**Kick-off: mobile scanning robot**

Car plants want to measure bodies and tooling where they stand. We will build a self-driving vehicle that carries a six-axis arm, its control cabinet and a hand pendant. The arm guides a laser line scanner over the work while a separate laser tracker follows it. The arm is to be our own, so that we can supply its spares and software. We expect 30 a year. It is a premium product, and reliability comes before price.

**Targets**
- Arm: 1300 mm reach, 10 kg payload. The daily tool is the 2 kg scanner, and with it the vehicle must not tip in any arm position.
- Scanner path true within 1 mm at full reach.
- Work on both long sides without turning the vehicle round.
- At most 160 kg, for customers' platform lifts.
- Arm folded: pass an 800 mm doorway and turn on the spot in a 1.3 m aisle.
- Drive at 1 m/s, climb ramps of 1 in 20 and cross 10 mm sills.
- Four hours' work per charge; recharge within 10 hours.
- People detected all round, standing or lying, to ISO 3691-4. Emergency stops on vehicle and pendant.
- Dry, dusty halls.
- Batteries and the arm's electronics changed on site with the arm in place.

**Given interfaces**
- 24 V on board; our plug-in charger gives 10 A.
- Charging dock: two sprung contacts on the vehicle's centre line, 90 and 137 mm above the floor, 20 A.
- Tool flange to ISO 9409-1-50-4-M6.
- The arm must also fit our fixed stands: four M8 on a 170 mm circle, two 8 mm dowels.
- The scanner has a 64 mm round neck with six radial M4 threads. Its controller and the tracker's radio link are bought.

We have a general machine and sheet-metal shop with welding and assembly. Foundries, plastics moulders and formers, printing bureaus, grinders, platers, spring makers and circuit-board houses are within reach.

---

## What sizes the robot

Three loads matter.

- **Arm, 10 kg at 1300 mm.** The load gives 10 × 9.81 × 1.3 = 128 Nm at the shoulder. The arm's own weight adds about 126 Nm (estimate), so 254 Nm in all.
- **Vehicle, arm out sideways.** With the scanner only, the arm leans on the vehicle with about 150 Nm (estimate).
- **Drive, 10 mm sill.** If the castors share the load evenly, two of them carry 422 N. A 125 mm wheel on a 10 mm edge needs 0.65 of that, or 273 N of push.

## Choices that shape the layout

| Question | Chosen | Alternative | Why it loses |
|---|---|---|---|
| Where to drive | Two wheels at mid-length, four castors | Driven wheels at one end | The 890 × 580 body turns in 1.02 m about its middle, but in 1.59 m about an end axle; the aisle is 1.3 m |
| Holding the driven wheels down | Sprung swing arms | Wheels fixed to the chassis | With six floor contacts, a sill under the castors lifts a fixed driven wheel |
| Tipping with 10 kg | Fold-out feet; without them, limited moves | Ballast | Even with the castors further out, the scanner's margin of 40 % takes about 50 kg more, so 185 kg against 160 |
| Joint gear | Strain wave | Planetary | 5 arcminutes of play is 1.9 mm at 1300 mm; the path allows 1 mm |
| Arm voltage | 48 V from a converter | 24 V direct | Twice the current: twelve power wires through each large shaft instead of six |
| Battery | Two packs of 40 Ah | One | One gives 240 W for four hours, and electronics alone take about 160 W |

Powered jacks would also cure the tipping, but every scan would wait for them, and with the castors further out the scanner shouldn't need them. For 10 kg, fold-out feet set by hand must be added, 400 mm from the centre line: (844 + 78) × 0.4 = 369 Nm against 254. Their hinges, locks, switches and weight have still to be worked out, and they must also serve loads over the rear end.

## A vehicle that stays on its wheels

The chassis is a 6 mm steel plate with two upright walls. Four welded posts pass through holes in the plastic cover and carry a 12 mm aluminium deck, so no arm load enters the cover.

Each driven wheel hangs on a swing arm pivoted 185 mm from the axle. The spring, 253 mm from the pivot, pushes with 132 N. That is 180 N at the floor, and about 240 N with the unit's weight. The wheel can rise or drop 12 mm.

Each gearmotor gives 10 Nm, so the pair pushes with 2 × 10 / 0.0625 = 320 N. The castors' climb over the sill needs 273 N and a friction of 273/480 = 0.57. Driving forward it needs 310 N and 0.86, because the push shifts 59 N from each driven wheel to the castors. A dusty floor may not give that from a standstill, so a stronger spring has to be worked out: about 157 N would bring this down to 0.65, but take up to 17 Nm from the tipping limits below. The driven wheels' own climb also needs about 0.65. The ramp needs 66 N plus rolling drag.

Castors swung inward touch the floor 192 mm from the centre line. At 135 kg they carry 1324 − 480 = 844 N, so the far pair lifts at 844 × 0.192 = 162 Nm. That leaves little for a sudden stop, so each castor must move 60 mm outward: 844 × 0.252 = 213 Nm. The body then grows to about 700 mm, and its front corner gets in the arm's way: with the elbow bent by 106°, the first wrist runs into cover and lidar as the shoulder leans to about 70°. How castors, lidars and cover can move out and leave the arm its room has still to be worked out. The tipping test must include emergency stops.

## Seeing a person on the floor

Two 270° safety lidars hang upside down at opposite corners and together see all round. They scan at 190 mm, below the top of the 200 mm lying test piece. That forces an open gap round the body, from the light band at 184 mm to the cover at 220 mm.

## One joint in three sizes

All six joints have the same build: a cast T-shaped housing, a strain wave gear with its ring as output (101:1), a frameless motor, and a hollow shaft for the wires. Continuous torque is motor × 101 × 0.75.

| Axes | Motor | Continuous / peak | Static need with 10 kg |
|---|---|---|---|
| Base turn, shoulder | 3.6 Nm | 272 / 330 Nm | 254 Nm at the shoulder |
| Elbow | 1.75 Nm | 132 / 150 Nm | about 105 Nm |
| Three wrists | 0.5 Nm | 37 / 56 Nm | about 17 Nm, load at the flange |

The shoulder's margin is only 7 %, on an estimated weight and efficiency, so it isn't shown yet: the arm must be weighed and the joint run hot at 254 Nm. If that fails, it needs a stronger motor. The gears and their crossed roller bearings are bought as units; their supplier has to confirm these peaks.

The links are tubes with bonded and pinned ends. At 330 Nm the upper arm's tube, bored to a 3.5 mm wall at its ends, sees 330 000 × 55 / 1.66 × 10⁶ = 11 MPa, or about 33 at the pin's hole. 6061-T6 endures about 95, so the tube's strength isn't critical.

When power drops, a pin falls between the four arms of a star on the motor shaft. The star slips at 4.5 Nm in the large joints. The load brings back 254 / 101 × 0.75 = 1.9 Nm, so it holds, and the slip spares the gear teeth. The price is sag: up to a quarter turn of each motor. At full reach the shoulder alone can let the flange down by about 20 mm. That can catch a hand, so at every stop the motors must lift the arm to the next catch of its pins before they lose power, and yield if something is in the way; this control isn't in the model yet. In a power cut they can't, and the sag remains; for that, a star with more arms has to be tested.

## Making thirty a year

| Pieces | Material | Process | What it asks of the shape |
|---|---|---|---|
| Chassis, battery tubs | Steel S235 | Laser, bending, welding | Flat blanks, open corners |
| Cover, skirts | ABS | Thermoforming | 3° draft, round edges, windows routed |
| Lids, corner covers, camera holder | PA12 | Powder printing | No draft; bosses where needed |
| Joint housings, elbow | Aluminium A356 | Sand casting, milling | One core, parted through both axes |
| Riser, foot, flanges, tube ends | Aluminium 6061-T6 | Turning | Round sections, drilled patterns |
| Link tubes | Aluminium 6061-T6 | Sawn, ends bored | Plain tube between turned ends |
| Rotor shafts | Steel C45 | Turning, grinding | Steps falling towards both ends |
| Cabinet | Steel DC01, 1.5 mm | Laser, bending, coating | Folded rims |
| Pendant halves | ABS | Milling | Pockets open to one side |

Injection moulds and dies would not pay at 30 robots. Motors, gears, bearings, castors, lidars, cameras, batteries, computers and converters are bought.

## Wires through turning joints

Power and a two-wire bus run from joint to joint through hollow shafts, inside a tube that turns slowly with the output. Each joint has its own round drive board under the lid.

The scanner's cable stays outside, because the wrists' cable tubes have a bore of only 12 mm, and its 8 mm doesn't fit in beside the 4.4 mm bundle of wires. It has three slack loops: 800 mm for base and shoulder, 1440 mm for elbow and first wrist, 1000 mm for the last two. With two joints at their very ends it bends tighter than it should, so it is a wear part there. Longer loops or less travel must cure that before release.

## Building it and opening it again

The chassis is welded and coated, then gets its drives, castors, lidars, batteries and electronics. Skirts, cover and deck follow. Each joint is built and tested on the bench. The arm goes together from the foot outwards, and one screw per port stands 4° off pitch, so a joint fits one way only. Cabinet, pendant and scanner come last.

For a battery change, the end skirt comes off (in front the camera holder too), the pack is unplugged, and its tub, held by four screws, is let down to the floor and drawn out endwise. A joint's electronics lie under three lid screws.

## Against the brief

| Target | Verdict |
|---|---|
| Reach 1300 mm | Met: 612 + 572.3 + 115.7 |
| Payload 10 kg | **Missed** sideways at full reach: 254 Nm against 177, or 232 with the castors further out, the load's own weight included. There, 10 kg is kept to roughly 650 mm from the middle until the feet are worked out |
| No tipping with scanner | **Missed** for sudden stops: about 150 Nm against 162 leaves too little. It would be 213 with the castors further out, which has still to be worked out, and then tested with emergency stops; far out, the arm must move slowly |
| Path within 1 mm | To be tested, once the give of gears, links and castor tyres is worked out |
| Both sides | Met: base turn 218°, shoulder ±120° |
| 160 kg | To be weighed: 135 kg estimated, perhaps 145; the wider body and the feet come on top. The plate's extra 120 × 824 × 6 mm weighs about 5 kg, which leaves 10 for the feet |
| 800 mm doorway | Body met: 580 mm, or about 700 with the castors further out. Side cables make it 657 mm, or about 717. In reverse, the moved castors can swing out to 2 × (288 + 36 + 62.5) = 773 mm; that and the scanner cable's loops are to be tested |
| 1.3 m aisle | Body met: 1.02 m, or 1.09 m with the wider body; loops to be tested. The model has no folded pose of the arm yet; it must be worked out for aisle and doorway |
| 1 m/s, ramp | Met by calculation: 1.1 m/s, 320 N |
| 10 mm sill | Wheel travel met: 12 mm. Grip doubtful driving forward, at 0.86; to be tested with the stronger springs |
| Four hours | To be tested: 1920 Wh allows 480 W |
| Recharge in 10 h | Met with the key off: 80 Ah / 10 A = 8 h, which leaves 2 h for the slower end of the charge |
| ISO 3691-4 | Scan height met; approval to be tested |
| Emergency stops | Met: one on the cabinet, one on the pendant |
| Dust | To be tested: sealed joints, filtered cabinet. The base is open at the lidars' gap, so its bare power board needs a coating or a cover |
| Service on site | Met: four screws a tub, three a joint's lid; the cabinet's boards lie behind its door |
| Given interfaces | Met for 24 V, charger, dock, tool flange and stands. Scanner open: one of the adapter's six holes stands 4° off an even pitch, so the neck's drawing must confirm it |
| Premium price | Not costed |
| Reliability | Not shown: the lives of gears, bearings and moving wires are still to be calculated |

The arm has no hard stops. The controller alone keeps it off cabinet, deck and floor. So the safety board must watch these limits too, the speed far out, and the reach allowed with 10 kg, and stop the arm by itself; so far it only watches how the arm brakes at a stop, and whether it is parked. The feet need switches: 10 kg goes beyond 650 mm only with all of them down, and the vehicle drives only with all of them folded.

## It can still tip over

The model that follows has the narrow stance, no feet, and a star of only four arms. All three hold up its release, and so do the scanner cable's tight bends; without the feet, 10 kg stays within 650 mm.

design.py (build123d, millimetres) builds the pieces and their assembly, and ends with product, the parts list, where each made piece names the folder of its shop programs. Its other words: bodies: what moves as one, the first standing still; joins: how the copies of a body hold; joints: a tree, each at 0 in the pose drawn; stops: copies that meet at the end of a range; couples: gears, screws, belts and cables; rolls: how it runs on the floor; springs: their two ends; order: each copy with the way it comes from, and how far; show: about six seconds of the product at work; along: threaded on before the wire is fixed; yearly: how many are made in a year; spec: the ratings, loads, sizes and flows of such a product; drives: what moves each axis; tools: tool points with their payload; harnesses: wires and cables with their ends, holds and runs, cut to length. Part 1 of 5:

FILE: design.py
"""Mobile scanning robot: a six-wheeled base, a six-axis arm of 1300 reach, its cabinet and pendant, and a laser line scanner."""
import math
from collections import namedtuple
from dataclasses import dataclass

from build123d import *


# ---------------------------------------------------------------- sizes: base
BASE_X, BASE_Y, BASE_Z = 290, 445, 352  # half width, half length, height
COVER_LOW, COVER_SHOULDER, COVER_R, COVER_T = 220, 316, 52, 3
PLATEAU_X = 234
SKIRT_X, SKIRT_Y, SKIRT_DEEP, SKIRT_T = 286, 441, 24, 2.7
SKIRT_TOP, SKIRT_LIP, SIDE_LOW, END_LOW = 181, 152, 68, 61
SIDE_ENDS, SIDE_PANEL = (-316, 388), (-142, 208, SIDE_LOW)  # along a skirt, as seen from outside
END_ENDS, END_PANEL = (-233, 168), (-108, 108, END_LOW)
SCAN_Z = 190  # the lidars' plane meets the lying test piece of ISO 3691-4, 200 across
BAND_TOP, BAND_T, BAND_DEEP, BAND_BACK = 184, 2, 56, 210  # the light band is the floor of the lidars' gap
BAND_LOW = BAND_TOP - BAND_T
FLOOR_CLEAR = 50
PLATE_X, PLATE_Y, PLATE_Z, PLATE_T = 258, 412, 146, 6  # chassis plate
PLATE_TOP = PLATE_Z + PLATE_T
WHEEL_R, WHEEL_W, TRACK = 62.5, 50, 466
CASTOR_X, CASTOR_Y, TRAIL = 228, 312, 36
LIDAR_X, LIDAR_Y, LIDAR_Z = 235, 390, 155
POST_X, POST_Y = 205, 310
CARRIER_X, CARRIER_T = 194, 20  # swing arm of a drive wheel
PIVOT_Y, STOP_Y, SPRING_Y, PIVOT_Z, STOP_PLAY = 185, 90, -68, 70, 6.2  # the wheel rises and drops by 12
CARRIER_TOP, TOWER_Y, TOWER_Z, TOWER_W, SEAT_T = 126, 42, 222, 40, 4
TRAY_Z, TRAY_T = 170, 5  # electronics tray

# ---------------------------------------------------------------- sizes: deck and cabinet
DECK_X, DECK_Y, DECK_Z, DECK_T = 260, (-340, 350), 362, 12
DECK_TOP = DECK_Z + DECK_T
NOTCH_X, NOTCH_Y = 172, -104
CAB_X, CAB_BACK, CAB_FRONT, CAB_LOW, CAB_TOP, CAB_T = 229, -100, -322, 436, 752, 1.5
DOOR_FRONT, DOOR_GAP, DOOR_INSET = -345, 4, 3
LEG_X, LEG_W, LEG_T = 152, 34, 5
LOCK_X, LOCK_Z = -176, 586
VENT_Y, VENT_Z, VENT = -187, 665, 152
PENDANT_X, PENDANT_LOW, PENDANT_H, PENDANT_FRONT = 158, 468, 268, -390

# ---------------------------------------------------------------- sizes: arm
ARM_Y, ARM_Z = 69, 453
SHOULDER_H, UPPER_ARM, FOREARM, FLANGE_REACH = 127.3, 612, 572.3, 92.2
POSE = (36.5, 4.5, 106, 71, 48, 45)  # J1 to J6
UPPER_TUBE, FORE_TUBE, TUBE_LAP = (110, 4, 103), (88.9, 3, 84), 40  # diameter, wall and bored ends
GLUE_GAP, LINK_PIN = 0.1, (5, 8)  # a cross pin clocks each end of a link and backs up the glue
PORT_KEY = 4  # one screw of each port stands this many degrees off the pitch, so that a joint goes in one way only
FOOT_R, FOOT_BOLTS_R, FOOT_T = 95, 85, 12
RISER_R, RISER_BORE = 100, 70
WALL, RIM_SLANT, LID_WALL, GASKET_T, GASKET_GAP = 4, 12, 2.5, 3, 2
RIM_T, BARREL_Z, SLIDE_T, CUSHION_T = 1.5, 3.5, 1, 1.5
RATIO, EFFICIENCY = 101, 0.75  # a gear of 100 with its ring as the output
CASE_SCREWS, RING_SCREWS = 12, 16
PILOT_H, PILOT_PLAY = 2, 0.02  # the motor's spigot in the flexspline's flange, and the end shield's in the motor: both finish-turned to H6/g5
SNAP_T, SNAP_W, SNAP_DEEP, SEAL_W = 1.2, 1.75, 0.5, 7  # snap rings of the locating bearing, and the shaft seal
CAM_GRIP = {22: 0.04, 18: 0.03}  # by diameter, the oversize of the rotor shaft in the wave generator's bore, H7/s5
BUSH_PLAY = 0.16  # of the cable tube in the loose bush; half of it is left once the bush is pressed into its plate
BRAKE_ANGLE, BRAKE_STROKE = 90, 4
LEAD_ANGLE, LEAD_NOTCH = 18, (12, 14)  # where the motor's leads come out: width and depth
POST_ANGLES = (60, 180, 300)
READER_ANGLE, HEAD_ANGLE, SET_ANGLE, BUS_ANGLE = 205, 150, 170, 240
STAR_Z, CLIP_Z, HUB_Z, BOARD_Z, DISC_Z, SHAFT_Z = 1, 6.6, 7.8, 8, 12.5, 18.4  # above the end shield
MAGNET_Z, GUARD_Z, TUBE_Z, TIE_Z, BOSS_Z, LID_Z = 19, 25.6, 28.5, 37, 37.1, 45.5  # likewise
BOARD_T, STAR_T, GUARD_T, GROOVE_W, MAGNET_H, READER_GAP = 1.6, 2.5, 1.5, 1.3, 5, 1


@dataclass(frozen=True)
class Size:
    """One size of joint. z runs from the output face to the lid."""
    name: str
    r: float
    port_z: float
    port_x: float
    band: float
    port_screw: tuple  # thread, length, count
    gear: int  # catalogue size
    gear_radii: tuple  # case, case screws, ring, ring screws, teeth
    gear_levels: tuple  # ring's face, case's face, case's back
    gear_screw: tuple  # thread, length through the case, length into the ring
    cam_w: float
    flange_t: float
    ledge_t: float
    motor_radii: tuple  # housing, stator, rotor
    stator_l: float
    motor_z: float
    shield_z: float
    shield_screw: tuple
    bearing: tuple  # number, bore, outside, width
    seal_d: float
    tube_d: float
    pin_r: float
    post_r: float
    end_r: float  # both ends of the rotor shaft
    clutch: tuple  # disc spring to DIN 2093, series C: outside, bore, thickness, free height, fitted height

    seat_r = property(lambda j: j.r - 2)
    socket_r = property(lambda j: j.seat_r - j.port_screw[0] - 0.5)
    spigot_bore = property(lambda j: j.seat_r - j.port_screw[1] - 0.5)
    ledge_z = property(lambda j: j.gear_levels[2] + j.flange_t)
    pilot_r = property(lambda j: j.gear_radii[2] + 1)
    diaphragm_z = property(lambda j: j.gear_levels[2] - PILOT_H - 2)
    front_z = property(lambda j: j.gear_levels[2])
    seal_z = property(lambda j: j.front_z - 2.5 - SEAL_W)
    shoulder_z = property(lambda j: j.front_z + j.bearing[3])
    stator_z = property(lambda j: j.shoulder_z + 3)
    rear_z = property(lambda j: j.shield_z - 2 - j.bearing[3])
    lead_z = property(lambda j: j.motor_z - 8)
    cam_z = property(lambda j: j.gear_levels[0] + 3)
    shim_t = property(lambda j: round(CLIP_Z - STAR_Z - STAR_T - j.clutch[4], 1))
    rotor_seat = property(lambda j: j.bearing[1] / 2 + 1.75)
    nose_r = property(lambda j: j.seal_d / 2 + 2)
    disc_r = property(lambda j: j.pin_r - 7)
    optical_r = property(lambda j: j.disc_r - 2)  # the code track, and the reader's middle under it
    magnetic_r = property(lambda j: j.disc_r + READER_GAP + 2)
    bus_r = property(lambda j: 3.3 if j.name == "large" else 2.2)  # the bundle in the cable tube
    rim = property(lambda j: Plane((0, 0, j.port_z + j.r + 2.5 - j.r * math.tan(math.radians(RIM_SLANT)))).rotated((0, -RIM_SLANT, 0)))


LARGE = Size("large", 75, 92, 93, 15.5, (6, 16, 10), 32, (71, 66, 55, 50, 40.5), (8, 21, 52), (5, 50, 20), 14, 6, 14, (58, 50, 31), 55, 127, 137, (4, 16), (6005, 25, 47, 12), 52, 18, 31, 61, 11, (45, 22.4, 1.25, 2.85, 2))
MEDIUM = Size("medium", 60, 64.8, 72, 11, (4, 12, 10), 25, (55, 51, 42.5, 38.5, 31.5), (6, 17, 42), (4, 40, 16), 11, 5, 11, (44.5, 38, 24), 33, 88, 95, (3, 12), (6805, 25, 37, 7), 40, 18, 31, 48, 11, (45, 22.4, 1.25, 2.85, 2.5))
SMALL = Size("small", 45, 61.5, 54.2, 8.5, (3, 10, 8), 17, (40, 37, 30, 27, 21.5), (6, 15, 34), (3, 30, 12), 8, 4, 8.5, (32, 26, 16.5), 22, 69, 76, (3, 12), (6804, 20, 32, 7), 35, 14, 23.5, 34, 9, (35.5, 18.3, 0.9, 2.05, 1.8))
FOOT_H = SHOULDER_H - LARGE.port_z
TOOL_T = FLANGE_REACH - SMALL.port_z
TOOL_FLOOR, TOOL_BOARD_Z, TOOL_SOCKET_Z = -17, -13, -14.5
TOOL_PCD_R, TOOL_PIN_DEEP = 25, 6.5
ADAPTER_R, ADAPTER_BORE, ADAPTER_LIP, ADAPTER_T, ADAPTER_H, ADAPTER_SINK = 38, 32, 3, 14, 28, 6.5  # a cup behind the scanner's rear cap
ADAPTER_SLOT = (8, 6.03, 10)  # length, width and depth of the dowel's radial slot
SCANNER_CAP, SCANNER_COLLAR, SCANNER_HEAD, SCANNER_BROW, SCANNER_L = 52, 182, 202, 264, 384  # from the tool flange
SCANNER_TOP, SCANNER_SIDE, SCANNER_BELLY = 45, 45, -62
EDGE_BREAK = 0.5

PITCH = {2.5: 0.45, 3: 0.5, 4: 0.7, 5: 0.8, 6: 1, 8: 1.25, 10: 1.5}
CLEAR = {2.5: 2.9, 3: 3.4, 4: 4.5, 5: 5.5, 6: 6.6, 8: 9, 10: 11}
CLINCH = {3: (4.2, 6.3, 1.5), 4: (5.4, 7.9, 2), 5: (6.4, 8.7, 2), 6: (8.7, 11, 4)}  # shank, body, height
UP, DOWN, RIGHT, LEFT, BACK, FRONT = (0, 0, 1), (0, 0, -1), (1, 0, 0), (-1, 0, 0), (0, 1, 0), (0, -1, 0)
CUT = Mode.SUBTRACT


# ---------------------------------------------------------------- sketches and features
def corners(points):
    """Each corner of an outline as one point, two (a chamfer) or three (an arc). A point's third number is its radius, or, if negative, its chamfer."""
    out = []
    for before, p, after in zip([points[-1], *points], points, [*points[1:], points[0]]):
        here, size = Vector(*p[:2]), p[2] if len(p) > 2 else 0
        a, b = ((Vector(*q[:2]) - here).normalized() for q in (before, after))
        if size > 0:
            half = math.acos(a.dot(b)) / 2
            out.append([here + a * (size / math.tan(half)), here + (a + b).normalized() * (size / math.sin(half) - size), here + b * (size / math.tan(half))])
        else:
            out.append([here - a * size, here - b * size] if size else [here])
    return out


def outline(points, plane=Plane.XY):
    turns = corners(points)
    with BuildSketch(plane) as sketch:
        with BuildLine():
            for turn, following in zip(turns, [*turns[1:], turns[0]]):
                if len(turn) > 1:
                    (ThreePointArc if len(turn) == 3 else Line)(*turn)
                if (following[0] - turn[-1]).length > 1e-6:
                    Line(turn[-1], following[0])
        make_face()
    return sketch.sketch


def oblong(x0, x1, y0, y1, r=0):
    return [(x0, y0, r), (x1, y0, r), (x1, y1, r), (x0, y1, r)]


def prism(points, low, high, axis="z", mode=Mode.ADD):
    """An outline in (x, y), (y, z) or (x, z), extruded along the third axis."""
    plane, way = {"z": (Plane.XY.offset(low), UP), "x": (Plane.YZ.offset(low), RIGHT), "y": (Plane.XZ.offset(-low), BACK)}[axis]
    return extrude(outline(points, plane), high - low, dir=way, mode=mode)


def block(x0, x1, y0, y1, z0, z1, r=0, mode=Mode.ADD):
    return prism(oblong(x0, x1, y0, y1, r), z0, z1, mode=mode)


def turned(section, at=(0, 0, 0), along=UP, mode=Mode.ADD):
    """A section in (radius, height), revolved."""
    axes = Plane(at, z_dir=along)
    return revolve(outline(section, Plane(at, axes.x_dir, -axes.y_dir)), Axis(at, along), mode=mode)


def rod(d, length, at=(0, 0, 0), along=UP, bore=0, mode=Mode.ADD):
    with BuildSketch(Plane(at, z_dir=along)) as sketch:
        Circle(d / 2)
        if bore:
            Circle(bore / 2, mode=CUT)
    return extrude(sketch.sketch, length, mode=mode)


def hexagon(across):
    return [polar(across / math.sqrt(3), 60 * k)[:2] for k in range(6)]


def strip(path, t, r):
    """The section of a sheet of thickness t that lies to the left of the path, bent on the inner radius r."""
    ways = [(Vector(*b) - Vector(*a)).normalized() for a, b in zip(path, path[1:])]
    near, far = [], []
    for p, a, b in zip(path, [ways[0], *ways], [*ways, ways[-1]]):
        side, turn = Vector(-a.Y - b.Y, a.X + b.X) * (t / (1 + a.dot(b))), a.cross(b).Z
        radii = (0, 0) if abs(turn) < 1e-6 else (r + t, r) if turn > 0 else (r, r + t)
        near.append((*p, radii[0]))
        far.append((p[0] + side.X, p[1] + side.Y, radii[1]))
    return near + far[::-1]


def polar(r, angle, z=0):
    return (r * math.cos(math.radians(angle)), r * math.sin(math.radians(angle)), z)


def spaced(n, first=None):
    return [(180 / n if first is None else first) + 360 * k / n for k in range(n)]


def grid(x, y, z=0, centre=(0, 0)):
    return [(centre[0] + a, centre[1] + b, z) for a in sorted({-x, x}) for b in sorted({-y, y})]


# A hole from its mouth inward; depth is that of the full diameter or the thread. kind: drill, flat, ream or tap
Bore = namedtuple("Bore", "at along d depth kind through sink pitch", defaults=("drill", True, 0, 0))


def clear(places, along, d, depth, sink=0):
    return [Bore(p, along, CLEAR[d], depth, sink=sink) for p in places]


def tapped(places, along, d, depth, through=False):
    return [Bore(p, along, d, depth, "tap", through, 0, PITCH[d]) for p in places]


def drill_size(hole):
    """Diameter and depth of what is drilled before a hole is tapped or reamed."""
    under, past = {"tap": (hole.pitch, 3 * hole.pitch), "ream": (0.2 if hole.d < 13 else 0.5, 1)}.get(hole.kind, (0, 0))
    return round(hole.d - under + 0.001, 1), hole.depth + past


def bore(holes):
    tools = []
    for h in holes:
        r, (d, deep) = h.d / 2, drill_size(h)
        section = [(0, 0), *([(h.sink / 2, 0), (r, h.sink / 2 - r)] if h.sink else [(r, 0)]), (r, h.depth)]
        if h.through or h.kind == "flat":
            section += [(0, h.depth)]
        else:
            section += [(d / 2, h.depth), (d / 2, deep)] * (deep > h.depth) + [(0, deep + 0.3 * d)]
        tools.append(turned(section, h.at, h.along, Mode.PRIVATE))
    add(tools, mode=CUT)


def make_ring(d, bore_d, height):
    with BuildPart() as part:
        rod(d, height, bore=bore_d)
    return part.part


# ---------------------------------------------------------------- standard parts
def shank(d, length):
    return [(0, -length), (d / 2, -length, -min(0.12 * d, 0.6))]


def make_cap_screw(d, length):
    head, key = {3: (5.5, 2.5), 4: (7, 3), 5: (8.5, 4), 6: (10, 5), 8: (13, 6), 10: (16, 8)}[d]  # ISO 4762
    with BuildPart() as part:
        turned([*shank(d, length), (d / 2, 0), (head / 2, 0), (head / 2, d, -0.1 * d), (0, d)])
        prism(hexagon(key), 0.45 * d, d, mode=CUT)
    return part.part


def make_button_screw(d, length):
    head, key = {3: (5.7, 2), 4: (7.6, 2.5), 5: (9.5, 3), 6: (10.5, 4)}[d]  # ISO 7380
    with BuildPart() as part:
        turned([*shank(d, length), (d / 2, 0), (head / 2, 0), (head / 2, 0.2 * d, 0.2 * d), (0.22 * head, 0.55 * d), (0, 0.55 * d)])
        prism(hexagon(key), 0.2 * d, d, mode=CUT)
    return part.part


def make_sunk_screw(d, length):
    with BuildPart() as part:  # ISO 10642
        turned([*shank(d, length), (d / 2, -0.62 * d), (1.12 * d, 0), (0, 0)])
        prism(hexagon({3: 2, 4: 2.5, 5: 3, 6: 4, 8: 5}[d]), -0.44 * d, 0, mode=CUT)
    return part.part


def make_nut(d):
    across, height = {4: (7, 3.2), 5: (8, 4.7), 6: (10, 5.2), 12: (18, 6), 16: (24, 8)}[d]  # ISO 4032; from M12 ISO 4035
    with BuildPart() as part:
        prism(hexagon(across), 0, height)
        rod(d, height, mode=CUT)
    return part.part


def make_clinch_nut(d):
    neck, body, height = CLINCH[d]
    with BuildPart() as part:
        turned([(d / 2, -0.9), (neck / 2, -0.9), (neck / 2, 0), (body / 2, 0), (body / 2, height), (d / 2, height)])
    return part.part


def make_insert(d, length):
    with BuildPart() as part:
        rod(d + 1, length, along=DOWN, bore=d)
    return part.part


STANDOFF_THREADS = {3: (6, 6.5), 5: (8, 8)}  # length of the stud, depth of the hole


def make_standoff(d, length):
    with BuildPart() as part:
        prism(hexagon({3: 5.5, 5: 8}[d]), 0, length)
        turned([*shank(d, STANDOFF_THREADS[d][0]), (d / 2, 0), (0, 0)])
        rod(d, STANDOFF_THREADS[d][1], (0, 0, length), DOWN, mode=CUT)
    return part.part


def make_set_screw():
    with BuildPart() as part:  # ISO 4026, M2.5 x 3
        turned([*shank(2.5, 3), (1.25, 0), (0, 0)])
        prism(hexagon(1.3), -1.2, 0, mode=CUT)
    return part.part


def make_washer(d):
    return make_ring(2 * d, d + 0.3, 1)  # ISO 7089


def make_sealing_washer():
    return make_ring(7, 3.2, 0.5)


def make_dowel(d, length):
    with BuildPart() as part:  # ISO 2338
        turned([(0, 0), (d / 2, 0, -0.1 * d), (d / 2, length, -0.1 * d), (0, length)])
    return part.part


def ball_track(j, play=0):
    _, d, outside, width = j.bearing
    r = d / 2 + 0.16 * (outside - d) + play
    return [(r, 0), (r, width / 2 - 1.5), (r + 1.5, width / 2), (r, width / 2 + 1.5), (r, width)]


def make_inner_ring(j):
    _, d, _, width = j.bearing
    return lathed([(d / 2, width, -0.3), (d / 2, 0, -0.3), *ball_track(j)])


def make_outer_ring(j):
    _, _, outside, width = j.bearing
    return lathed([(outside / 2, width, -0.3), (outside / 2, 0, -0.3), *ball_track(j, 0.05)])


# ---------------------------------------------------------------- arm: ports
def port(j):
    """The face of a housing's side port; what plugs into it has its spigot below z = 0."""
    return Pos(j.port_x, 0, j.port_z) * Rot(0, 90, 0)


def radial(j, r):
    """Places of a port's ring of screws, each with z pointing outward."""
    first, *others = spaced(j.port_screw[2])
    return [Rot(0, 0, a) * Pos(r, 0, 0.35 - j.band / 2) * Rot(0, 90, 0) for a in (first + PORT_KEY, *others)]


def point(frame, p=(0, 0, 0)):
    return tuple(round(v, 4) for v in (frame * Pos(*p)).position)


def way(frame, v=UP):
    return tuple(round(c, 7) for c in (frame * Pos(*v)).position - frame.position)


def socket_holes(j, face=Location()):
    d = j.port_screw[0]
    return [Bore(point(face * p), way(face * p, DOWN), CLEAR[d], d + 1, sink=2.24 * d + 0.4) for p in radial(j, j.seat_r)]


def spigot_holes(j):
    d = j.port_screw[0]
    return [Bore(point(p), way(p, DOWN), d, j.socket_r - j.spigot_bore + 0.2, "tap", True, 0, PITCH[d]) for p in radial(j, j.socket_r)]


def spigot(j):
    """From the spigot's bore round to its shoulder; 0.1 of clearance in the socket."""
    return [(j.spigot_bore, 0.5 - j.band, -0.3), (j.socket_r - 0.05, 0.5 - j.band, -0.5), (j.socket_r - 0.05, 0), (j.r - 0.5, 0, -0.3)]


def socket(j, z=0):
    """From the seat of the rubber ring round to the floor of the socket."""
    return [(j.seat_r, z - j.band), (j.seat_r, z), (j.socket_r, z, -0.6), (j.socket_r, z - j.band)]


def add_port(j, face):
    turned(socket(j), point(face), way(face))
    bore(socket_holes(j, face))


# ---------------------------------------------------------------- arm: castings
def tee(j, low, high, reach):
    """Barrel and side stub, blended."""
    with BuildPart() as part:
        with Locations(Pos(0, 0, j.port_z) * Rot(0, 0, 180)):
            Cylinder(j.r, 2 * j.r + 60)
        rod(2 * j.r - 2, j.port_x + 20, (0, 0, j.port_z), RIGHT)
        fillet([e for e in part.edges() if e.geom_type == GeomType.BSPLINE], j.r / 9)
        block(-100, reach, -100, 100, low, high, mode=Mode.INTERSECT)
    return part.part


def housing_room(j, stock=1.5):
    """What the core leaves open: gear bore, motor room and side port, less the ledge that the gear is screwed to."""
    gear_r, inner, top = j.gear_radii[0] - stock, j.r - WALL, j.ledge_z + j.ledge_t
    with BuildPart() as part:
        turned([(0, -25), (gear_r, -25), (gear_r, j.ledge_z + 1), (inner, j.ledge_z + 2), (inner, j.port_z + j.r + 30), (0, j.port_z + j.r + 30)])
        rod(2 * j.socket_r - 3, j.port_x + 25, (0, 0, j.port_z), RIGHT)
        turned([(j.motor_radii[0] + 1.5, j.ledge_z - stock), (j.r - 0.5, j.ledge_z - stock), (j.r - 0.5, top), (j.motor_radii[0] + 1.5, top)], mode=CUT)
    return part.part


def case_screws(j, z):
    return [polar(j.gear_radii[1], a, z) for a in spaced(CASE_SCREWS)]


def ring_screws(j, z):
    return [polar(j.gear_radii[3], a, z) for a in spaced(RING_SCREWS, 0)]


def grease_port(j):
    """It opens on the face of the crossed roller bearing; the teeth are packed at assembly."""
    return (-j.r, 0, j.gear_levels[0] + 3.5)


def motor_dowel(j, z):
    """It clocks the motor, and with it the end shield's flat and the lid's posts, to the side port."""
    return (-j.gear_radii[1], 0, z)


def housing_holes(j):
    pin = Bore(motor_dowel(j, j.ledge_z), UP, 3.2, j.ledge_t)
    return tapped(case_screws(j, j.ledge_z), UP, j.gear_screw[0], j.ledge_t, True) + [pin] + tapped([grease_port(j)], RIGHT, 3, j.r - j.gear_radii[0] + 0.2, True)


def make_housing(j):
    gear_r = j.gear_radii[0]
    with BuildPart() as part:
        add(tee(j, BARREL_Z, j.port_z + j.r + 10, j.port_x - j.band))
        split(bisect_by=j.rim, keep=Keep.BOTTOM)
        add(housing_room(j), mode=CUT)
        turned([(0, BARREL_Z), (gear_r + 0.5, BARREL_Z), (gear_r, BARREL_Z + 0.5), (gear_r, j.ledge_z), (0, j.ledge_z)], mode=CUT)
        add_port(j, port(j))
        bore(housing_holes(j))
    return part.part


ELBOW_FACES = (Pos(0, 0, MEDIUM.port_x), Pos(MEDIUM.port_x, 0, 0) * Rot(0, 90, 0))


def elbow_form(r, stub_r, reach):
    """A round-ended barrel toward the forearm, and a stub toward the joint."""
    with BuildPart() as part:
        revolve(outline([(-r, 0), (reach, 0), (reach, -r), (-r, -r, r)], Plane.XZ), Axis.X)
        rod(2 * stub_r, reach - 2, (0, 0, 2))
    return part.part


def make_elbow():
    j = MEDIUM
    with BuildPart() as part:
        add(elbow_form(j.r, j.r - 0.5, j.port_x - j.band))
        add(elbow_form(j.socket_r - 1.5, j.socket_r - 2, j.port_x), mode=CUT)
        for face in ELBOW_FACES:
            add_port(j, face)
    return part.part


def make_lid(j):
    top, seat, edge, rim = j.shield_z + LID_Z, j.shield_z + BOSS_Z, j.r / 6.5, j.rim.offset(GASKET_GAP)
    with BuildPart() as bead:
        with BuildSketch(rim):
            Ellipse((j.r + 1.2) / math.cos(math.radians(RIM_SLANT)), j.r + 1.2)
        extrude(amount=3.5, dir=UP)
    with BuildPart() as part:
        turned([(0, j.port_z), (j.r, j.port_z), (j.r, top - 1, edge), (j.r / 3, top, 5 * j.r), (0, top)])
        split(bisect_by=rim, keep=Keep.TOP)
        add(bead.part)
        turned([(0, j.port_z), (j.r - LID_WALL, j.port_z), (j.r - LID_WALL, top - 1 - LID_WALL, edge - LID_WALL), (j.r / 3, top - LID_WALL), (0, top - LID_WALL)], mode=CUT)
        for a in POST_ANGLES:
            rod(11, top - seat - 2, polar(j.post_r, a, seat))
            rod(7.6, 10, polar(j.post_r, a, seat + 3), mode=CUT)
            rod(CLEAR[3], 3, polar(j.post_r, a, seat), mode=CUT)
    return part.part


def make_lid_gasket(j):
    longer = 1 / math.cos(math.radians(RIM_SLANT))
    with BuildPart() as part:
        with BuildSketch():
            Ellipse(j.r * longer, j.r)
            Ellipse((j.r - 3.5) * longer, j.r - 3.5, mode=CUT)
        extrude(amount=GASKET_T)
    return part.part


def make_flat_ring(j):
    return make_ring(2 * j.seat_r + 3, 2 * j.seat_r - 1, j.band - 0.5)  # 1 under its seat, so that it clings


def make_slide_ring(j):
    return make_ring(2 * j.r - 1, 2 * j.gear_radii[0] - 0.4, SLIDE_T)


def make_slide_ring_cushion(j):
    return make_ring(2 * j.r - 1.5, 2 * j.gear_radii[0] - 1, CUSHION_T)  # squeezed by a third, it holds the slide ring on the housing


# ---------------------------------------------------------------- arm: turned pieces, each a section and its holes
def lathed(section, holes=()):
    with BuildPart() as part:
        turned(section)
        if holes:
            bore(holes)
    return part.part


def output_flange(j):
    t, plate_r, pilot, tube = j.gear_levels[0], j.gear_radii[0] - 0.5, j.gear_radii[4] + 0.18, j.tube_d / 2
    section = [(tube - 1, 0, -0.6), (j.spigot_bore, 0), *spigot(j), (j.r - 0.5, RIM_T, -0.2), (plate_r, RIM_T), (plate_r, t, -0.3), (pilot, t), (pilot, t + 2, -0.4), (tube - 0.02, t + 2, -0.4), (tube - 0.02, 1), (tube - 1, 1)]
    return section, clear(ring_screws(j, t), DOWN, j.gear_screw[0], t) + spigot_holes(j)


def make_output_flange(j):
    return lathed(*output_flange(j))


def shield_screws(j, z):
    return [polar((j.motor_radii[0] + j.motor_radii[1]) / 2, a, z) for a in spaced(4)]


def motor_housing(j):
    """Its spigot stands in the flexspline's flange and is turned in one chucking with the seat of the front bearing, so the wave generator
    runs within 0.025 of the gear's axis without any setting. The flange's rim stays clear of the casting, spigot and nose of the flexspline."""
    z, (outer, stator, _), seat, seal = j.gear_levels[2], j.motor_radii, j.bearing[2] / 2, j.seal_d / 2
    floor, flange, pilot = j.stator_z - 1.5, j.gear_radii[0] - 0.1, j.pilot_r - PILOT_PLAY / 2
    section = [(seal, j.seal_z, -0.5), (j.nose_r, j.seal_z, -0.4), (j.nose_r, z - PILOT_H), (pilot, z - PILOT_H, -0.3), (pilot, z), (flange, z, -0.3), (flange, j.ledge_z, -0.5), (outer, j.ledge_z),
               (outer, j.motor_z, -0.3), (stator, j.motor_z, -0.5), (stator, j.stator_z), (stator - 2, j.stator_z), (stator - 2, floor), (seat - 1.5, floor), (seat - 1.5, j.shoulder_z),
               (seat, j.shoulder_z), (seat, j.seal_z + SEAL_W, -0.3), (seal, j.seal_z + SEAL_W)]
    pin = Bore(motor_dowel(j, z), UP, 2.97, j.flange_t, "ream")
    return section, clear(case_screws(j, z), UP, j.gear_screw[0], j.flange_t) + [pin] + tapped(shield_screws(j, j.motor_z), DOWN, j.shield_screw[0], 8)


def snap_groove(j, inside):
    """Root, rim and flanks of the groove in front of the locating bearing, in the housing or on the shaft."""
    rim = j.bearing[2 if inside else 1] / 2
    return rim + (SNAP_DEEP if inside else -SNAP_DEEP), rim, j.front_z - SNAP_T, j.front_z - SNAP_T + GROOVE_W


def lead_notch(j):
    (outer, stator, _), half = j.motor_radii, LEAD_NOTCH[0] / 2
    return [point(Rot(0, 0, LEAD_ANGLE), p)[:2] for p in oblong(stator - 12, outer + 6, -half, half)]


def make_motor_housing(j):
    section, holes = motor_housing(j)
    with BuildPart() as part:
        turned(section)
        turned(oblong(*snap_groove(j, True)), mode=CUT)
        prism(lead_notch(j), j.motor_z - LEAD_NOTCH[1], j.motor_z, mode=CUT)
        bore(holes)
    return part.part


def make_lead_grommet():
    """It slides into the notch with the stator, and the end shield shuts it in."""
    wide, deep = LEAD_NOTCH
    with BuildPart() as part:
        block(0.2, 5.7, -wide / 2, wide / 2, 8 - deep, 8)
        rod(8.6, 6, along=RIGHT, mode=CUT)
    return part.part


def ground_seats(j):
    """Radius, from and to: the wave generator's seat, s5, and the two journals, k5."""
    cam, journal = j.cam_z + j.cam_w, j.bearing[1] / 2 + 0.005
    return (j.end_r + CAM_GRIP[2 * j.end_r] / 2, j.cam_z, cam), (journal, cam, j.shoulder_z), (journal, j.rear_z, j.shield_z + STAR_Z)


def rotor_shaft(j, stock=0):
    (end, _, cam), (journal, _, front), (_, _, star) = ((r + stock, a, b) for r, a, b in ground_seats(j))
    hollow, seat, tail, top, collar = j.tube_d / 2 + 0.5, j.rotor_seat, j.end_r - 0.02, j.shield_z + SHAFT_Z, j.stator_z + 1
    return [(hollow, j.cam_z), (end, j.cam_z, -0.4 - stock), (end, cam), (journal, cam, -0.3 - stock), (journal, front), (seat, front), (seat, collar), (seat + 1.5, collar), (seat + 1.5, collar + 2),
            (seat, collar + 2), (seat, j.rear_z, -0.3), (journal, j.rear_z), (journal, star, -0.2 - stock), (tail, star), (tail, top, -0.4), (hollow, top)]


def clip_groove(j):
    return j.end_r - 0.5, j.end_r, j.shield_z + HUB_Z - GROOVE_W, j.shield_z + HUB_Z  # DIN 471


def make_rotor_shaft(j):
    with BuildPart() as part:
        turned(rotor_shaft(j))
        for groove in (clip_groove(j), snap_groove(j, False)):
            turned(oblong(*groove), mode=CUT)
    return part.part


BLOCK_SCREWS = grid(0, 3.6, centre=(10.2, 0))


def brake_place(j):
    return Rot(0, 0, BRAKE_ANGLE) * Pos(j.pin_r, 0, j.shield_z)


def end_shield(j):
    top, seat, pilot = j.shield_z, j.bearing[2] / 2 + 0.005, j.motor_radii[1] - PILOT_PLAY / 2
    section = [(seat, j.rear_z, -0.5), (pilot, j.rear_z, -0.4), (pilot, j.motor_z), (j.r - 6, j.motor_z, -0.3), (j.r - 6, top, -0.3), (seat - 3, top, -0.4), (seat - 3, top - 1.3), (seat, top - 1.3)]
    threads = tapped([polar(j.post_r, a, top) for a in POST_ANGLES], DOWN, 3, top - j.motor_z, True)
    threads += tapped([point(brake_place(j), p) for p in BLOCK_SCREWS], DOWN, 3, top - (j.rear_z if j is LARGE else j.motor_z), True)
    return section, clear(shield_screws(j, top), DOWN, j.shield_screw[0], top - j.motor_z) + threads


def make_end_shield(j):
    section, holes = end_shield(j)
    with BuildPart() as part:
        turned(section)
        block(j.motor_radii[0], j.r, -j.r, j.r, j.rear_z, j.shield_z, mode=CUT)  # the wires pass this flat
        bore(holes)
    return part.part


def encoder_hub(j):
    """The code disc is bonded under its collar."""
    r, collar, top = j.end_r, DISC_Z + 1 - HUB_Z, SHAFT_Z - HUB_Z
    section = [(r, 0, -0.3), (r + 1.5, 0, -0.3), (r + 1.5, collar), (r + 3, collar), (r + 3, top, -0.3), (r, top, -0.3)]
    return section, tapped([polar(r + 3, SET_ANGLE, top - 2.2)], polar(-1, SET_ANGLE), 2.5, 3.2, True)


def make_encoder_hub(j):
    return lathed(*encoder_hub(j))


def brake_pin():
    return [(0, BRAKE_STROKE + 0.5), (1.975, BRAKE_STROKE + 0.5, -0.3), (1.975, 14), (1.225, 14), (1.225, 19, -0.3), (0, 19)], []  # lifted, it clears the star by 1


def make_brake_pin():
    return lathed(*brake_pin())


def tube_end(j, tube):
    """The flared end of a link. It is bonded and pinned in its tube, which is too long for the lathe"""
    outer, inner, rim = tube[0] / 2, tube[2] / 2 - GLUE_GAP, j.r - 0.5
    neck, hollow, side = neck_length(j, tube), inner - 3, 1 if j is SMALL else -1
    flare = [(rim, 4, 1), (outer, neck - 5, 10), (outer, neck)] if rim - outer > 1 else [(rim, neck)]
    pin = Bore((side * inner, 0, neck + TUBE_LAP / 2), (-side, 0, 0), LINK_PIN[0] - 0.03, 3.2, "ream")
    return [*spigot(j), *flare, (inner, neck), (inner, neck + TUBE_LAP, -1), (hollow, neck + TUBE_LAP, -0.5), (hollow, max(neck - 8, 3)), (j.spigot_bore, -1)], spigot_holes(j) + [pin]


def neck_length(j, tube):
    step = j.r - 0.5 - tube[0] / 2
    return round(9 + 0.8 * step) if step > 1 else 4


def make_upper_arm_end(j):
    return lathed(*tube_end(j, UPPER_TUBE))


def make_forearm_end(j):
    return lathed(*tube_end(j, FORE_TUBE))


UPPER_TUBE_L = UPPER_ARM - sum(j.port_x + neck_length(j, UPPER_TUBE) for j in (LARGE, MEDIUM))
FORE_TUBE_L = FOREARM - sum(j.port_x + neck_length(j, FORE_TUBE) for j in (MEDIUM, SMALL))


def link_tube(tube, length):
    outer, inner, seat, deep = tube[0] / 2, tube[0] / 2 - tube[1], tube[2] / 2, TUBE_LAP + 1
    section = [(outer, 0), (outer, length), (seat, length, -0.4), (seat, length - deep), (inner, length - deep), (inner, deep), (seat, deep), (seat, 0, -0.4)]
    return section, [Bore((-outer, 0, z), RIGHT, LINK_PIN[0], tube[1], "ream") for z in (TUBE_LAP / 2, length - TUBE_LAP / 2)]


def make_upper_arm_tube():
    return lathed(*link_tube(UPPER_TUBE, UPPER_TUBE_L))


def make_forearm_tube():
    return lathed(*link_tube(FORE_TUBE, FORE_TUBE_L))


def make_cable_tube(j):
    """Ground; 0.04 tight in the output flange, and its far end runs in the tube bush, next to the magnet ring."""
    return make_ring(j.tube_d, j.tube_d - 2, j.shield_z + TUBE_Z - 1)


def tube_bush(j):
    """Its round lip keeps the wires off the tube's end."""
    r, inner, lip = j.tube_d / 2, (j.tube_d + BUSH_PLAY) / 2, TUBE_Z - GUARD_Z + 0.4
    return [(inner, -1.2, -0.4), (r + 3, -1.2), (r + 3, 0), (r + 2.04, 0), (r + 2.04, lip + 1.4, -0.4), (r - 1, lip + 1.4, 1.2), (r - 1, lip), (inner, lip)]


def make_tube_bush(j):
    return lathed(tube_bush(j))


FOOT_BOLTS, FOOT_DOWELS = spaced(4), (90, 270)


def foot():
    j, neck = LARGE, FOOT_H - LARGE.band
    section = [(60, 0, -0.5), (FOOT_R, 0, -0.5), (FOOT_R, FOOT_T, -1.5), (j.r - 0.5, FOOT_T, 3), (j.r - 0.5, neck), *socket(j, FOOT_H), (60, neck, -0.5)]
    bolts = [Bore(polar(FOOT_BOLTS_R, a), UP, 8.5, FOOT_T) for a in FOOT_BOLTS]
    return section, bolts + [Bore(polar(FOOT_BOLTS_R, a), UP, 8.02, FOOT_T, "ream") for a in FOOT_DOWELS] + socket_holes(j, Pos(0, 0, FOOT_H))


def make_foot():
    return lathed(*foot())


TOOL_BOARD_SCREWS = grid(0, 23)


def tool_flange():
    """ISO 9409-1-50-4-M6: spigot 63, recess 31.5 H7, four M6 and a pin hole of 6 H7 on a circle of 50."""
    j, z = SMALL, -TOOL_T
    section = [(0, z + 6.2), (15.75, z + 6.2), (15.75, z, -0.5), (31.5, z, -0.5), (31.5, z + 6.5), (j.r - 0.5, z + 6.5, -2.5), (j.r - 0.5, -j.band, -0.3), *socket(j), (36, -j.band), (36, TOOL_FLOOR), (0, TOOL_FLOOR)]
    face = tapped([polar(TOOL_PCD_R, a, z) for a in spaced(4)], UP, 6, 8) + [Bore((TOOL_PCD_R, 0, z), UP, 6, TOOL_PIN_DEEP, "ream", False)]
    plug = Bore((j.r - 0.5, 0, TOOL_SOCKET_Z), LEFT, 8, 11, "tap", False, 0, 1)
    return section, face + tapped([(x, y, TOOL_FLOOR) for x, y, _ in TOOL_BOARD_SCREWS], DOWN, 3, 7.5) + socket_holes(j) + [plug]


TOOL_SEAM = (SMALL.r - 0.8, SMALL.r - 0.5, -10.2, -9.7)  # root, rim and flanks


def make_tool_flange():
    root, rim, low, high = TOOL_SEAM
    with BuildPart() as part:
        add(lathed(*tool_flange()))
        rod(2 * rim, high - low, (0, 0, low), bore=2 * root, mode=CUT)
    return part.part


def neck_screws(r):
    """The ring of screws round the scanner's neck, each with z pointing outward; one stands off the pitch"""
    first, *others = spaced(6)
    return [Rot(0, 0, a) * Pos(r, 0, (ADAPTER_T + ADAPTER_H) / 2) * Rot(0, 90, 0) for a in (first + PORT_KEY, *others)]


def scanner_adapter():
    """To ISO 9409-1-50-4-M6 below; above, a cup for the scanner's neck."""
    section = [(12, 0), (31.52, 0), (31.52, -ADAPTER_LIP, -0.5), (ADAPTER_R, -ADAPTER_LIP, -1), (ADAPTER_R, ADAPTER_H, -1), (ADAPTER_BORE, ADAPTER_H, -0.6), (ADAPTER_BORE, ADAPTER_T), (12, ADAPTER_T, -0.5)]
    bolts = [polar(TOOL_PCD_R, a, ADAPTER_T) for a in spaced(4)]
    ring = [Bore(point(p), way(p, DOWN), CLEAR[4], ADAPTER_R - ADAPTER_BORE + 0.2, sink=9.4) for p in neck_screws(ADAPTER_R)]
    return section, clear(bolts, DOWN, 6, ADAPTER_T) + [Bore(p, DOWN, 11, ADAPTER_SINK, "flat", False) for p in bolts] + ring


def make_scanner_adapter():
    length, width, depth = ADAPTER_SLOT
    with BuildPart() as part:
        add(lathed(*scanner_adapter()))
        with BuildSketch(), Locations((TOOL_PCD_R, 0)):  # the spigot centres it, and the dowel only clocks it
            SlotOverall(length, width)
        extrude(amount=depth, mode=CUT)
    return part.part


# ---------------------------------------------------------------- arm: gear, motor, brake and encoders
def race(j, r):
    middle = (j.gear_levels[1] + j.gear_levels[2]) / 2 - 1
    return [(r, middle - 3), (r + 3, middle), (r, middle + 3)]


def make_gear_case(j):
    """Outer ring of the crossed roller bearing, with the hat-shaped flexspline. The bore of its flange, H6, centres the motor."""
    (outer, _, ring, _, teeth), (_, low, high) = j.gear_radii, j.gear_levels
    section = [(ring + 0.2, low), (outer - 0.02, low, -0.3), (outer - 0.02, high, -0.3), (j.pilot_r, high, -0.3), (j.pilot_r, j.diaphragm_z + 1), (teeth - 0.6, j.diaphragm_z + 1, -0.5),
               (teeth - 0.6, j.cam_z), (teeth, j.cam_z), (teeth, j.diaphragm_z), (ring + 0.2, j.diaphragm_z), *race(j, ring + 0.2)[::-1]]
    return lathed(section, clear(case_screws(j, low), UP, j.gear_screw[0], high - low))


def gear_ring_holes(j):
    return tapped(ring_screws(j, j.gear_levels[0]), UP, j.gear_screw[0], j.gear_screw[2] - j.gear_levels[0] + 2)


def make_gear_ring(j):
    """Circular spline, with the inner ring of the crossed roller bearing."""
    (_, _, ring, _, teeth), low, high = j.gear_radii, j.gear_levels[0], j.diaphragm_z - 0.3
    return lathed([(teeth + 0.2, low, -0.5), (ring, low, -0.3), *race(j, ring), (ring, high), (teeth + 0.2, high)], gear_ring_holes(j))


def make_wave_generator(j):
    r, hub, w = j.gear_radii[4] - 0.8, j.end_r, j.cam_w
    return lathed([(hub, 0), (r, 0, -0.3), (r, w, -0.3), (r - 5, w), (r - 5, w / 2), (hub + 3, w / 2), (hub + 3, w), (hub, w, -0.5)])


def make_stator(j):
    outer, inner, top = j.motor_radii[1] - 0.02, j.motor_radii[2] + 0.5, j.stator_l
    return lathed([(inner + 1, 0, 2), (outer, 0, -0.5), (outer, top, -0.5), (inner + 1, top, 2), (inner + 1, top - 4), (inner, top - 4), (inner, 4), (inner + 1, 4)])


def make_rotor(j):
    inner, outer, top = j.rotor_seat + 0.02, j.motor_radii[2], j.stator_l - 6
    return lathed([(inner, 0, -0.5), (outer, 0), (outer, top), (inner, top)])


def make_shaft_seal(j):
    lip, outer = j.bearing[1] / 2 - 0.2, j.seal_d / 2
    return lathed([(lip, 0.8), (lip + 1.2, 0), (lip + 2, SEAL_W - 1.4), (outer - 1.2, SEAL_W - 1.4), (outer - 1.2, 0), (outer + 0.1, 0), (outer + 0.1, SEAL_W, -0.5), (lip + 1, SEAL_W)])


def make_snap_ring(j, inside):
    root = snap_groove(j, inside)[0]
    outer = root if inside else root + SNAP_W
    with BuildPart() as part:
        rod(2 * outer, SNAP_T, bore=2 * (outer - SNAP_W))
        block(0, outer + 1, -2.5, 2.5, 0, SNAP_T, mode=CUT)
    return part.part


def make_felt_ring(j):
    return make_ring(2 * j.end_r + 6, j.tube_d - 0.5, 1.4)  # in a gap of 1; it keeps the grease out of the hollow shaft


def coned(bore_d, outside, t, high):
    return lathed([(bore_d / 2, high - t), (outside / 2, 0), (outside / 2, t), (bore_d / 2, high)])


def make_wave_spring(j):
    return coned(j.bearing[2] - 5, j.bearing[2] - 1, 0.5, 0.9)


def make_disc_spring(j):
    return coned(j.clutch[1], j.clutch[0], j.clutch[2], j.clutch[4] + 0.2)  # as fitted, and 0.2 into the star that it presses on


def make_clutch_shim(j):
    return make_ring({11: 30, 9: 25}[j.end_r], 2 * j.end_r + 0.1, j.shim_t)  # DIN 988


def make_circlip(j):
    root = clip_groove(j)[0]
    with BuildPart() as part:  # DIN 471
        rod(2 * root + 5, HUB_Z - CLIP_Z)
        block(root - 2, root + 3.4, -4, 4, 0, HUB_Z - CLIP_Z, 1.5)
        block(0, root + 4, -0.5, 0.5, 0, 2, mode=CUT)
        bore([Bore((0, 0, 0), UP, 2 * root, 2), *(Bore(p, UP, 2, 2) for p in grid(0, 2.25, centre=(root + 1.6, 0)))])
    return part.part


def make_brake_star(j):
    hub, tip, half = j.clutch[0] / 2, j.pin_r + 2, 1.75
    points = []
    for a in spaced(4):
        arm = Rot(0, 0, a)
        points += [(*point(arm, (x, y, 0))[:2], r) for x, y, r in ((hub - 6, -half - 2, 0), (tip, -half, 0.5), (tip, half, 0.5), (hub - 6, half + 2, 0))]
    with BuildPart() as part:
        prism(points, 0, STAR_T)
        rod(2 * hub + 1, STAR_T)
        fillet([e for e in part.edges().filter_by(Axis.Z) if abs(math.hypot(e.center().X, e.center().Y) - hub - 0.5) < 0.01 and abs(e.center().Y) > 1], 2)
        rod(2 * j.end_r + 0.3, STAR_T, mode=CUT)
    return part.part


BLOCK_OUTLINE, BLOCK_H, BLOCK_STEP = oblong(-6.5, 14.5, -7.5, 7.5, 2), 19, (3.5, 5)
BLOCK_HOLES = [Bore((0, 0, BLOCK_H), DOWN, 4, BLOCK_H - BLOCK_STEP[1], "ream"), Bore((0, 0, BLOCK_H), DOWN, 7, 9, "flat", False), Bore((0, 0, BLOCK_H), DOWN, 8, 5, "tap", False, 0, 1),
               *clear([(x, y, BLOCK_H) for x, y, _ in BLOCK_SCREWS], DOWN, 3, BLOCK_H)]


def make_brake_block():
    with BuildPart() as part:
        prism(BLOCK_OUTLINE, 0, BLOCK_H)
        block(-10, BLOCK_STEP[0], -10, 10, 0, BLOCK_STEP[1], mode=CUT)  # the star runs under the block
        bore(BLOCK_HOLES)
    return part.part


def make_solenoid():
    return lathed([(2.8, 15.5), (4, 15.5), (4, BLOCK_H), (6.5, BLOCK_H), (6.5, 33, -0.5), (0, 33), (0, 28), (2.05, 28), (2.05, 22), (2.8, 22)])


def make_solenoid_plunger():
    return lathed([(1.25, 14, -0.3), (3.2, 14), (3.2, 15), (1.975, 15), (1.975, 28, -0.3), (0, 28), (0, 19.5), (1.25, 19.5)])


BRAKE_SPRING = dict(wire=0.3, outer=5, active_coils=7, free_length=15, fitted_length=7)


def coil(spring):
    return make_ring(spring["outer"], spring["outer"] - 2 * spring["wire"], spring["fitted_length"])


def make_brake_spring():
    return coil(BRAKE_SPRING)


def make_encoder_disc(j):
    return make_ring(2 * j.disc_r, 2 * j.end_r + 3.05, 1)


def magnet_ring_holes(j):
    return tapped([(j.tube_d / 2 + 3, 0, MAGNET_H - 2)], LEFT, 2.5, 3.2, True)


def make_magnet_ring(j):
    r = j.tube_d / 2
    return lathed([(r + 0.015, 0, -0.3), (j.disc_r, 0), (j.disc_r, 1.5), (r + 3, 1.5), (r + 3, MAGNET_H), (r + 0.015, MAGNET_H)], magnet_ring_holes(j))


def make_optical_reader():
    with BuildPart() as part:
        block(-1.8, 1.8, -4, 4, 0, DISC_Z - READER_GAP - BOARD_Z - BOARD_T, 0.5)
    return part.part


def make_magnetic_reader():
    with BuildPart() as part:
        block(-2, 2, -4.5, 4.5, 0, 12, 0.5)
    return part.part


def tie_radii(j):
    """Where the bus is tied: beside the upright tab on its way into the tube, and beside the hanging tongue on its way to the port."""
    return j.disc_r + 0.5, j.r - 9

def make_encoder_plate(j):
    """It carries the tube bush and the two tie anchors."""
    points, (tab, tongue), beside, half, end = [], tie_radii(j), j.bus_r + 0.3, 4.5, j.post_r + 4.5
    for a in POST_ANGLES:
        points += [(*point(Rot(0, 0, a), (x, y, 0))[:2], r) for x, y, r in ((9, -half, 0), (end, -half, half - 0.1), (end, half, half - 0.1), (9, half, 0))]
    with BuildPart() as anchor:
        prism(strip([(beside, TIE_Z - GUARD_Z + 1.5), (beside, 0), (beside + 9, 0)], GUARD_T, GUARD_T), tab - 4.5, tab + 4.5, "x")
        block(tab - 12, tab, beside + 3.5, beside + 9, 0, GUARD_T)
        block(tab - 2, tab + 2, beside, beside + GUARD_T, TIE_Z - GUARD_Z - 3.5, TIE_Z - GUARD_Z - 1.5, mode=CUT)
    with BuildPart() as part:
        prism(points, 0, GUARD_T)
        rod(2 * j.disc_r - 1, GUARD_T)
        prism([(*point(Rot(0, 0, BUS_ANGLE), (x, y, 0))[:2], r) for x, y, r in oblong(tab - 5.5, tab + 6, -12, beside + 3.5)], 0, GUARD_T, mode=CUT)  # the tab is bent up out of this notch
        add(anchor.part, rotation=(0, 0, BUS_ANGLE))
        prism(strip([(9, 0), (tongue, 0), (tongue, -9)], GUARD_T, GUARD_T), -2.5, 2.5, "y")
        block(tongue, tongue + GUARD_T, 0, 4.5, -9, -7)  # a hook keeps the tie on the tongue
        bore(plate_seat(j) + clear([polar(j.post_r, a) for a in POST_ANGLES], UP, 3, GUARD_T))
    return part.part


def plate_seat(j):
    return [Bore((0, 0, 0), UP, j.tube_d + 4, GUARD_T, "ream")]


# Sockets on a board: kind, x, y, angle
DRIVE_PLUGS = {j: {"J1": ("MF4" if j is SMALL else "MF8", j.motor_radii[0] - 7, -10 if j is SMALL else -12, 90), "J2": ("MF8" if j is LARGE else "MF4", *polar(j.disc_r + 14, BUS_ANGLE)[:2], BUS_ANGLE - 90),
                   "J3": ("VH3", j.motor_radii[0] - 7, 10.5, 90) if j is SMALL else ("MR30", j.motor_radii[0] - 6, 10, 90), "J4": ("PH2", *polar(j.pin_r + 7, 122)[:2], 90)} for j in (LARGE, MEDIUM, SMALL)}
BRIDGE_PITCH, TRANSISTOR_H = 12.6, 1
TOOL_PLUGS = {"J1": ("XH4 side", -22, 0, 90), "J2": ("SH8 side", 8, 0, 90)}


def bridge_rows(j):
    """x of the transistors under a large or medium board, and y of each half bridge's low one."""
    _, x, y, _ = DRIVE_PLUGS[j]["J3"]
    return x - 13, [y - 3 + BRIDGE_PITCH * k for k in (-1, 0, 1)]


def make_gap_pad():
    """It leads the 3 W of a large joint's bridge into the end shield, and is squeezed by 1."""
    x, rows = bridge_rows(LARGE)
    with BuildPart() as part:
        block(x - 3.5, x + 4.5, rows[0] - 3, rows[2] + BRIDGE_PITCH / 2 + 3, 0, BOARD_Z - TRANSISTOR_H + 1)
    return part.part


def make_drive_board(j):
    with BuildPart() as part:
        rod(2 * j.r - 12, BOARD_T, bore=2 * j.end_r + 7)
        block(j.motor_radii[0], j.r, -j.r, j.r, 0, BOARD_T, mode=CUT)
        block(-8.5, 8.5, j.pin_r - 7, j.r, 0, BOARD_T, 2, CUT)  # round the brake
        bore([Bore(polar(j.post_r, a), UP, 3.2, BOARD_T) for a in POST_ANGLES])
    return part.part


def make_tool_board():
    with BuildPart() as part:
        rod(62, BOARD_T)
        block(18, 40, -8, 8, 0, BOARD_T, 2, CUT)
        bore([Bore(p, UP, 3.2, BOARD_T) for p in TOOL_BOARD_SCREWS])
    return part.part


def make_board_spacer():
    return make_ring(6, 3.2, TOOL_BOARD_Z - TOOL_FLOOR)


def make_board_support():
    return make_ring(5, 2.5, BOARD_Z)


def make_tool_socket():
    return lathed([(0, -8), (4, -8), (4, 0), (5, 0), (5, 2, -0.3), (4, 2), (4, 5, -0.3), (2.8, 5), (2.8, 3), (0, 3)])


# ---------------------------------------------------------------- scanner: z from the tool flange outward, x toward its top
CAP_R, BARREL_R, BOW_Z, RAIL_Z, TURRET_Z, TURRET_X, GUARD_AT = 42, (39, 32), 78, 270, 322, 38, (22, 0, 375)
SCANNER_MOUNT = [hole for p in neck_screws(ADAPTER_BORE) for hole in tapped([point(p)], way(p, DOWN), 4, 9)]
SCANNER_THREADS = tapped([polar(36, a, SCANNER_CAP) for a in spaced(9)] + [polar(39, s * a, SCANNER_COLLAR) for a in (20, 60, 100) for s in (-1, 1)], UP, 4, 10)
REFLECTORS = [Plane((SCANNER_TOP - 1, 0, 280), UP, RIGHT), Plane((SCANNER_BELLY - 2, 0, 280), UP, LEFT)]  # for the tracker
SCANNER_SOCKET = Rot(0, 0, 165) * Pos(CAP_R + 10, 0, SCANNER_CAP + 14) * Rot(0, 90, 0)


def facets(top=SCANNER_TOP, side=SCANNER_SIDE, belly=SCANNER_BELLY):
    """A section of the reflector body."""
    return oblong(belly, top, -side, side, -side / 2)


def make_scanner():
    (rear, front), rib_rise = BARREL_R, 12
    with BuildPart() as part:
        turned([(0, ADAPTER_T), (ADAPTER_BORE - 0.03, ADAPTER_T, -0.6), (ADAPTER_BORE - 0.03, ADAPTER_H + 4), (29, ADAPTER_H + 8), (29, SCANNER_CAP, 2), (CAP_R, SCANNER_CAP, -1.5), (CAP_R, SCANNER_CAP + 14, -1),
                (rear, SCANNER_CAP + 14), (rear, 110, 200), (front, 160, 200), (front, SCANNER_COLLAR), (0, SCANNER_COLLAR)])
        prism(facets(), SCANNER_COLLAR, SCANNER_HEAD - 1)
        prism(facets(SCANNER_TOP - 1, SCANNER_SIDE - 1, SCANNER_BELLY + 1), SCANNER_HEAD - 1, SCANNER_HEAD)  # seam
        loft([outline(facets(top, side), Plane.XY.offset(z)) for z, top, side in ((SCANNER_HEAD, SCANNER_TOP, SCANNER_SIDE), (SCANNER_BROW, SCANNER_TOP, SCANNER_SIDE), (296, 28, SCANNER_SIDE), (350, 24, 40), (SCANNER_L, 4, 34))], ruled=True)
        prism([(-14 - rib_rise, 92, 4), (SCANNER_BELLY + 4, 92, 8), (SCANNER_BELLY + 4, SCANNER_COLLAR), (-14, SCANNER_COLLAR)], -26, 26, "y")  # heat sink
        for k in range(4):  # its ribs, each wider than the one above
            x, half, end = -2 - 9 * k, 38 + 5 * k, SCANNER_COLLAR - 14
            prism([(x - rib_rise, 92), (x - rib_rise - 4, 92), (x - 4, end), (x, end)], -half, half, "y")
        turned([(0, -20), (28, -20), (28, -4, -2), (22, -4), (22, 0, -1), (0, 0)], (TURRET_X, 0, TURRET_Z), RIGHT)  # turret of the range lamp
        block(TURRET_X - 1.5, TURRET_X, 9, 17, TURRET_Z - 7, TURRET_Z + 7, mode=CUT)  # its infrared window
        for seat in REFLECTORS:
            turned([(0, -16), (17, -16), (14, 0), (0, 0)], seat.origin, seat.z_dir)
        rod(12, 20, (GUARD_AT[0] - 4, 0, GUARD_AT[2]), LEFT)  # post of the guard
        block(-54, -32, -16, 16, SCANNER_L - 2, SCANNER_L, 3, CUT)  # camera window
        block(-20, -4, -14, 14, SCANNER_L - 2, SCANNER_L, 3, CUT)  # laser window
        rod(20, 20, point(SCANNER_SOCKET), way(SCANNER_SOCKET, DOWN))
        bore(SCANNER_MOUNT + SCANNER_THREADS)
    return part.part


SCANNER_CABLE, WRAPPED = 8, 9.6  # bare, and in its spiral wrap
STRAP_EYE = Pos(0, UPPER_TUBE[0] / 2 + 14, 0) * Rot(0, -55, 0)
WRIST_EYE, SADDLE_Z, SADDLE_ANGLE = Pos(0, SMALL.r + 16, 0) * Rot(0, -65, 0), 45, 45


def snap_clip(plane, d):
    """An open ring along z with its mouth toward y: the cable is pressed in from the side, and a pull of about 30 N frees it"""
    face, r, neck, wall = plane.offset(-7), d / 2, 0.35 * d, 0.15 * d
    rod(d + 2 * wall, 14, face.origin, face.z_dir)
    extrude(outline([(-neck - wall, neck), (neck + wall, neck), (1.2 * r + wall, 1.6 * r), (-1.2 * r - wall, 1.6 * r)], face), 14)  # lips that lead it in
    extrude(outline([(-neck, 0), (neck, 0), (neck, 0.8 * r), (1.2 * r, 1.6 * r), (-1.2 * r, 1.6 * r), (-neck, 0.8 * r)], face), 14, mode=CUT)
    rod(d, 14, face.origin, face.z_dir, mode=CUT)


def make_arm_strap():
    with BuildPart() as part:
        rod(UPPER_TUBE[0] + 2.8, 8, (0, 0, -4), bore=UPPER_TUBE[0])
        block(-5, 5, UPPER_TUBE[0] / 2 + 0.5, STRAP_EYE.position.Y - WRAPPED / 2 - 0.3, -4, 4)
        with Locations((UPPER_TUBE[0] / 2 + 4, 0, 0)):  # its head, and the tail that stands out of it
            Box(6, 6, 11)
            Box(4, 3, 8, align=(Align.MIN, Align.CENTER, Align.CENTER), mode=CUT)
            Box(26, 1.4, 8, align=(Align.MIN, Align.CENTER, Align.CENTER))
        snap_clip(Plane(STRAP_EYE), WRAPPED)
    return part.part


def make_wrist_saddle():
    """It takes the weight of the hanging cable off the scanner's plug. It sits by the axis of wrist 1, so that this joint doesn't wind the cable up"""
    eye = Plane(WRIST_EYE).offset(-7)
    with BuildPart() as part:
        revolve(outline(oblong(SMALL.r, SMALL.r + 1.5, -20, 20), Plane.XZ.rotated((0, 0, 65))), Axis.Z, 50)
        block(-4, 4, SMALL.r + 0.5, WRIST_EYE.position.Y - WRAPPED / 2 - 0.3, -4, 4)
        rod(WRAPPED + 3, 14, eye.origin, eye.z_dir, WRAPPED)
    return part.part


def make_scanner_screw():
    return make_cap_screw(4, 8)
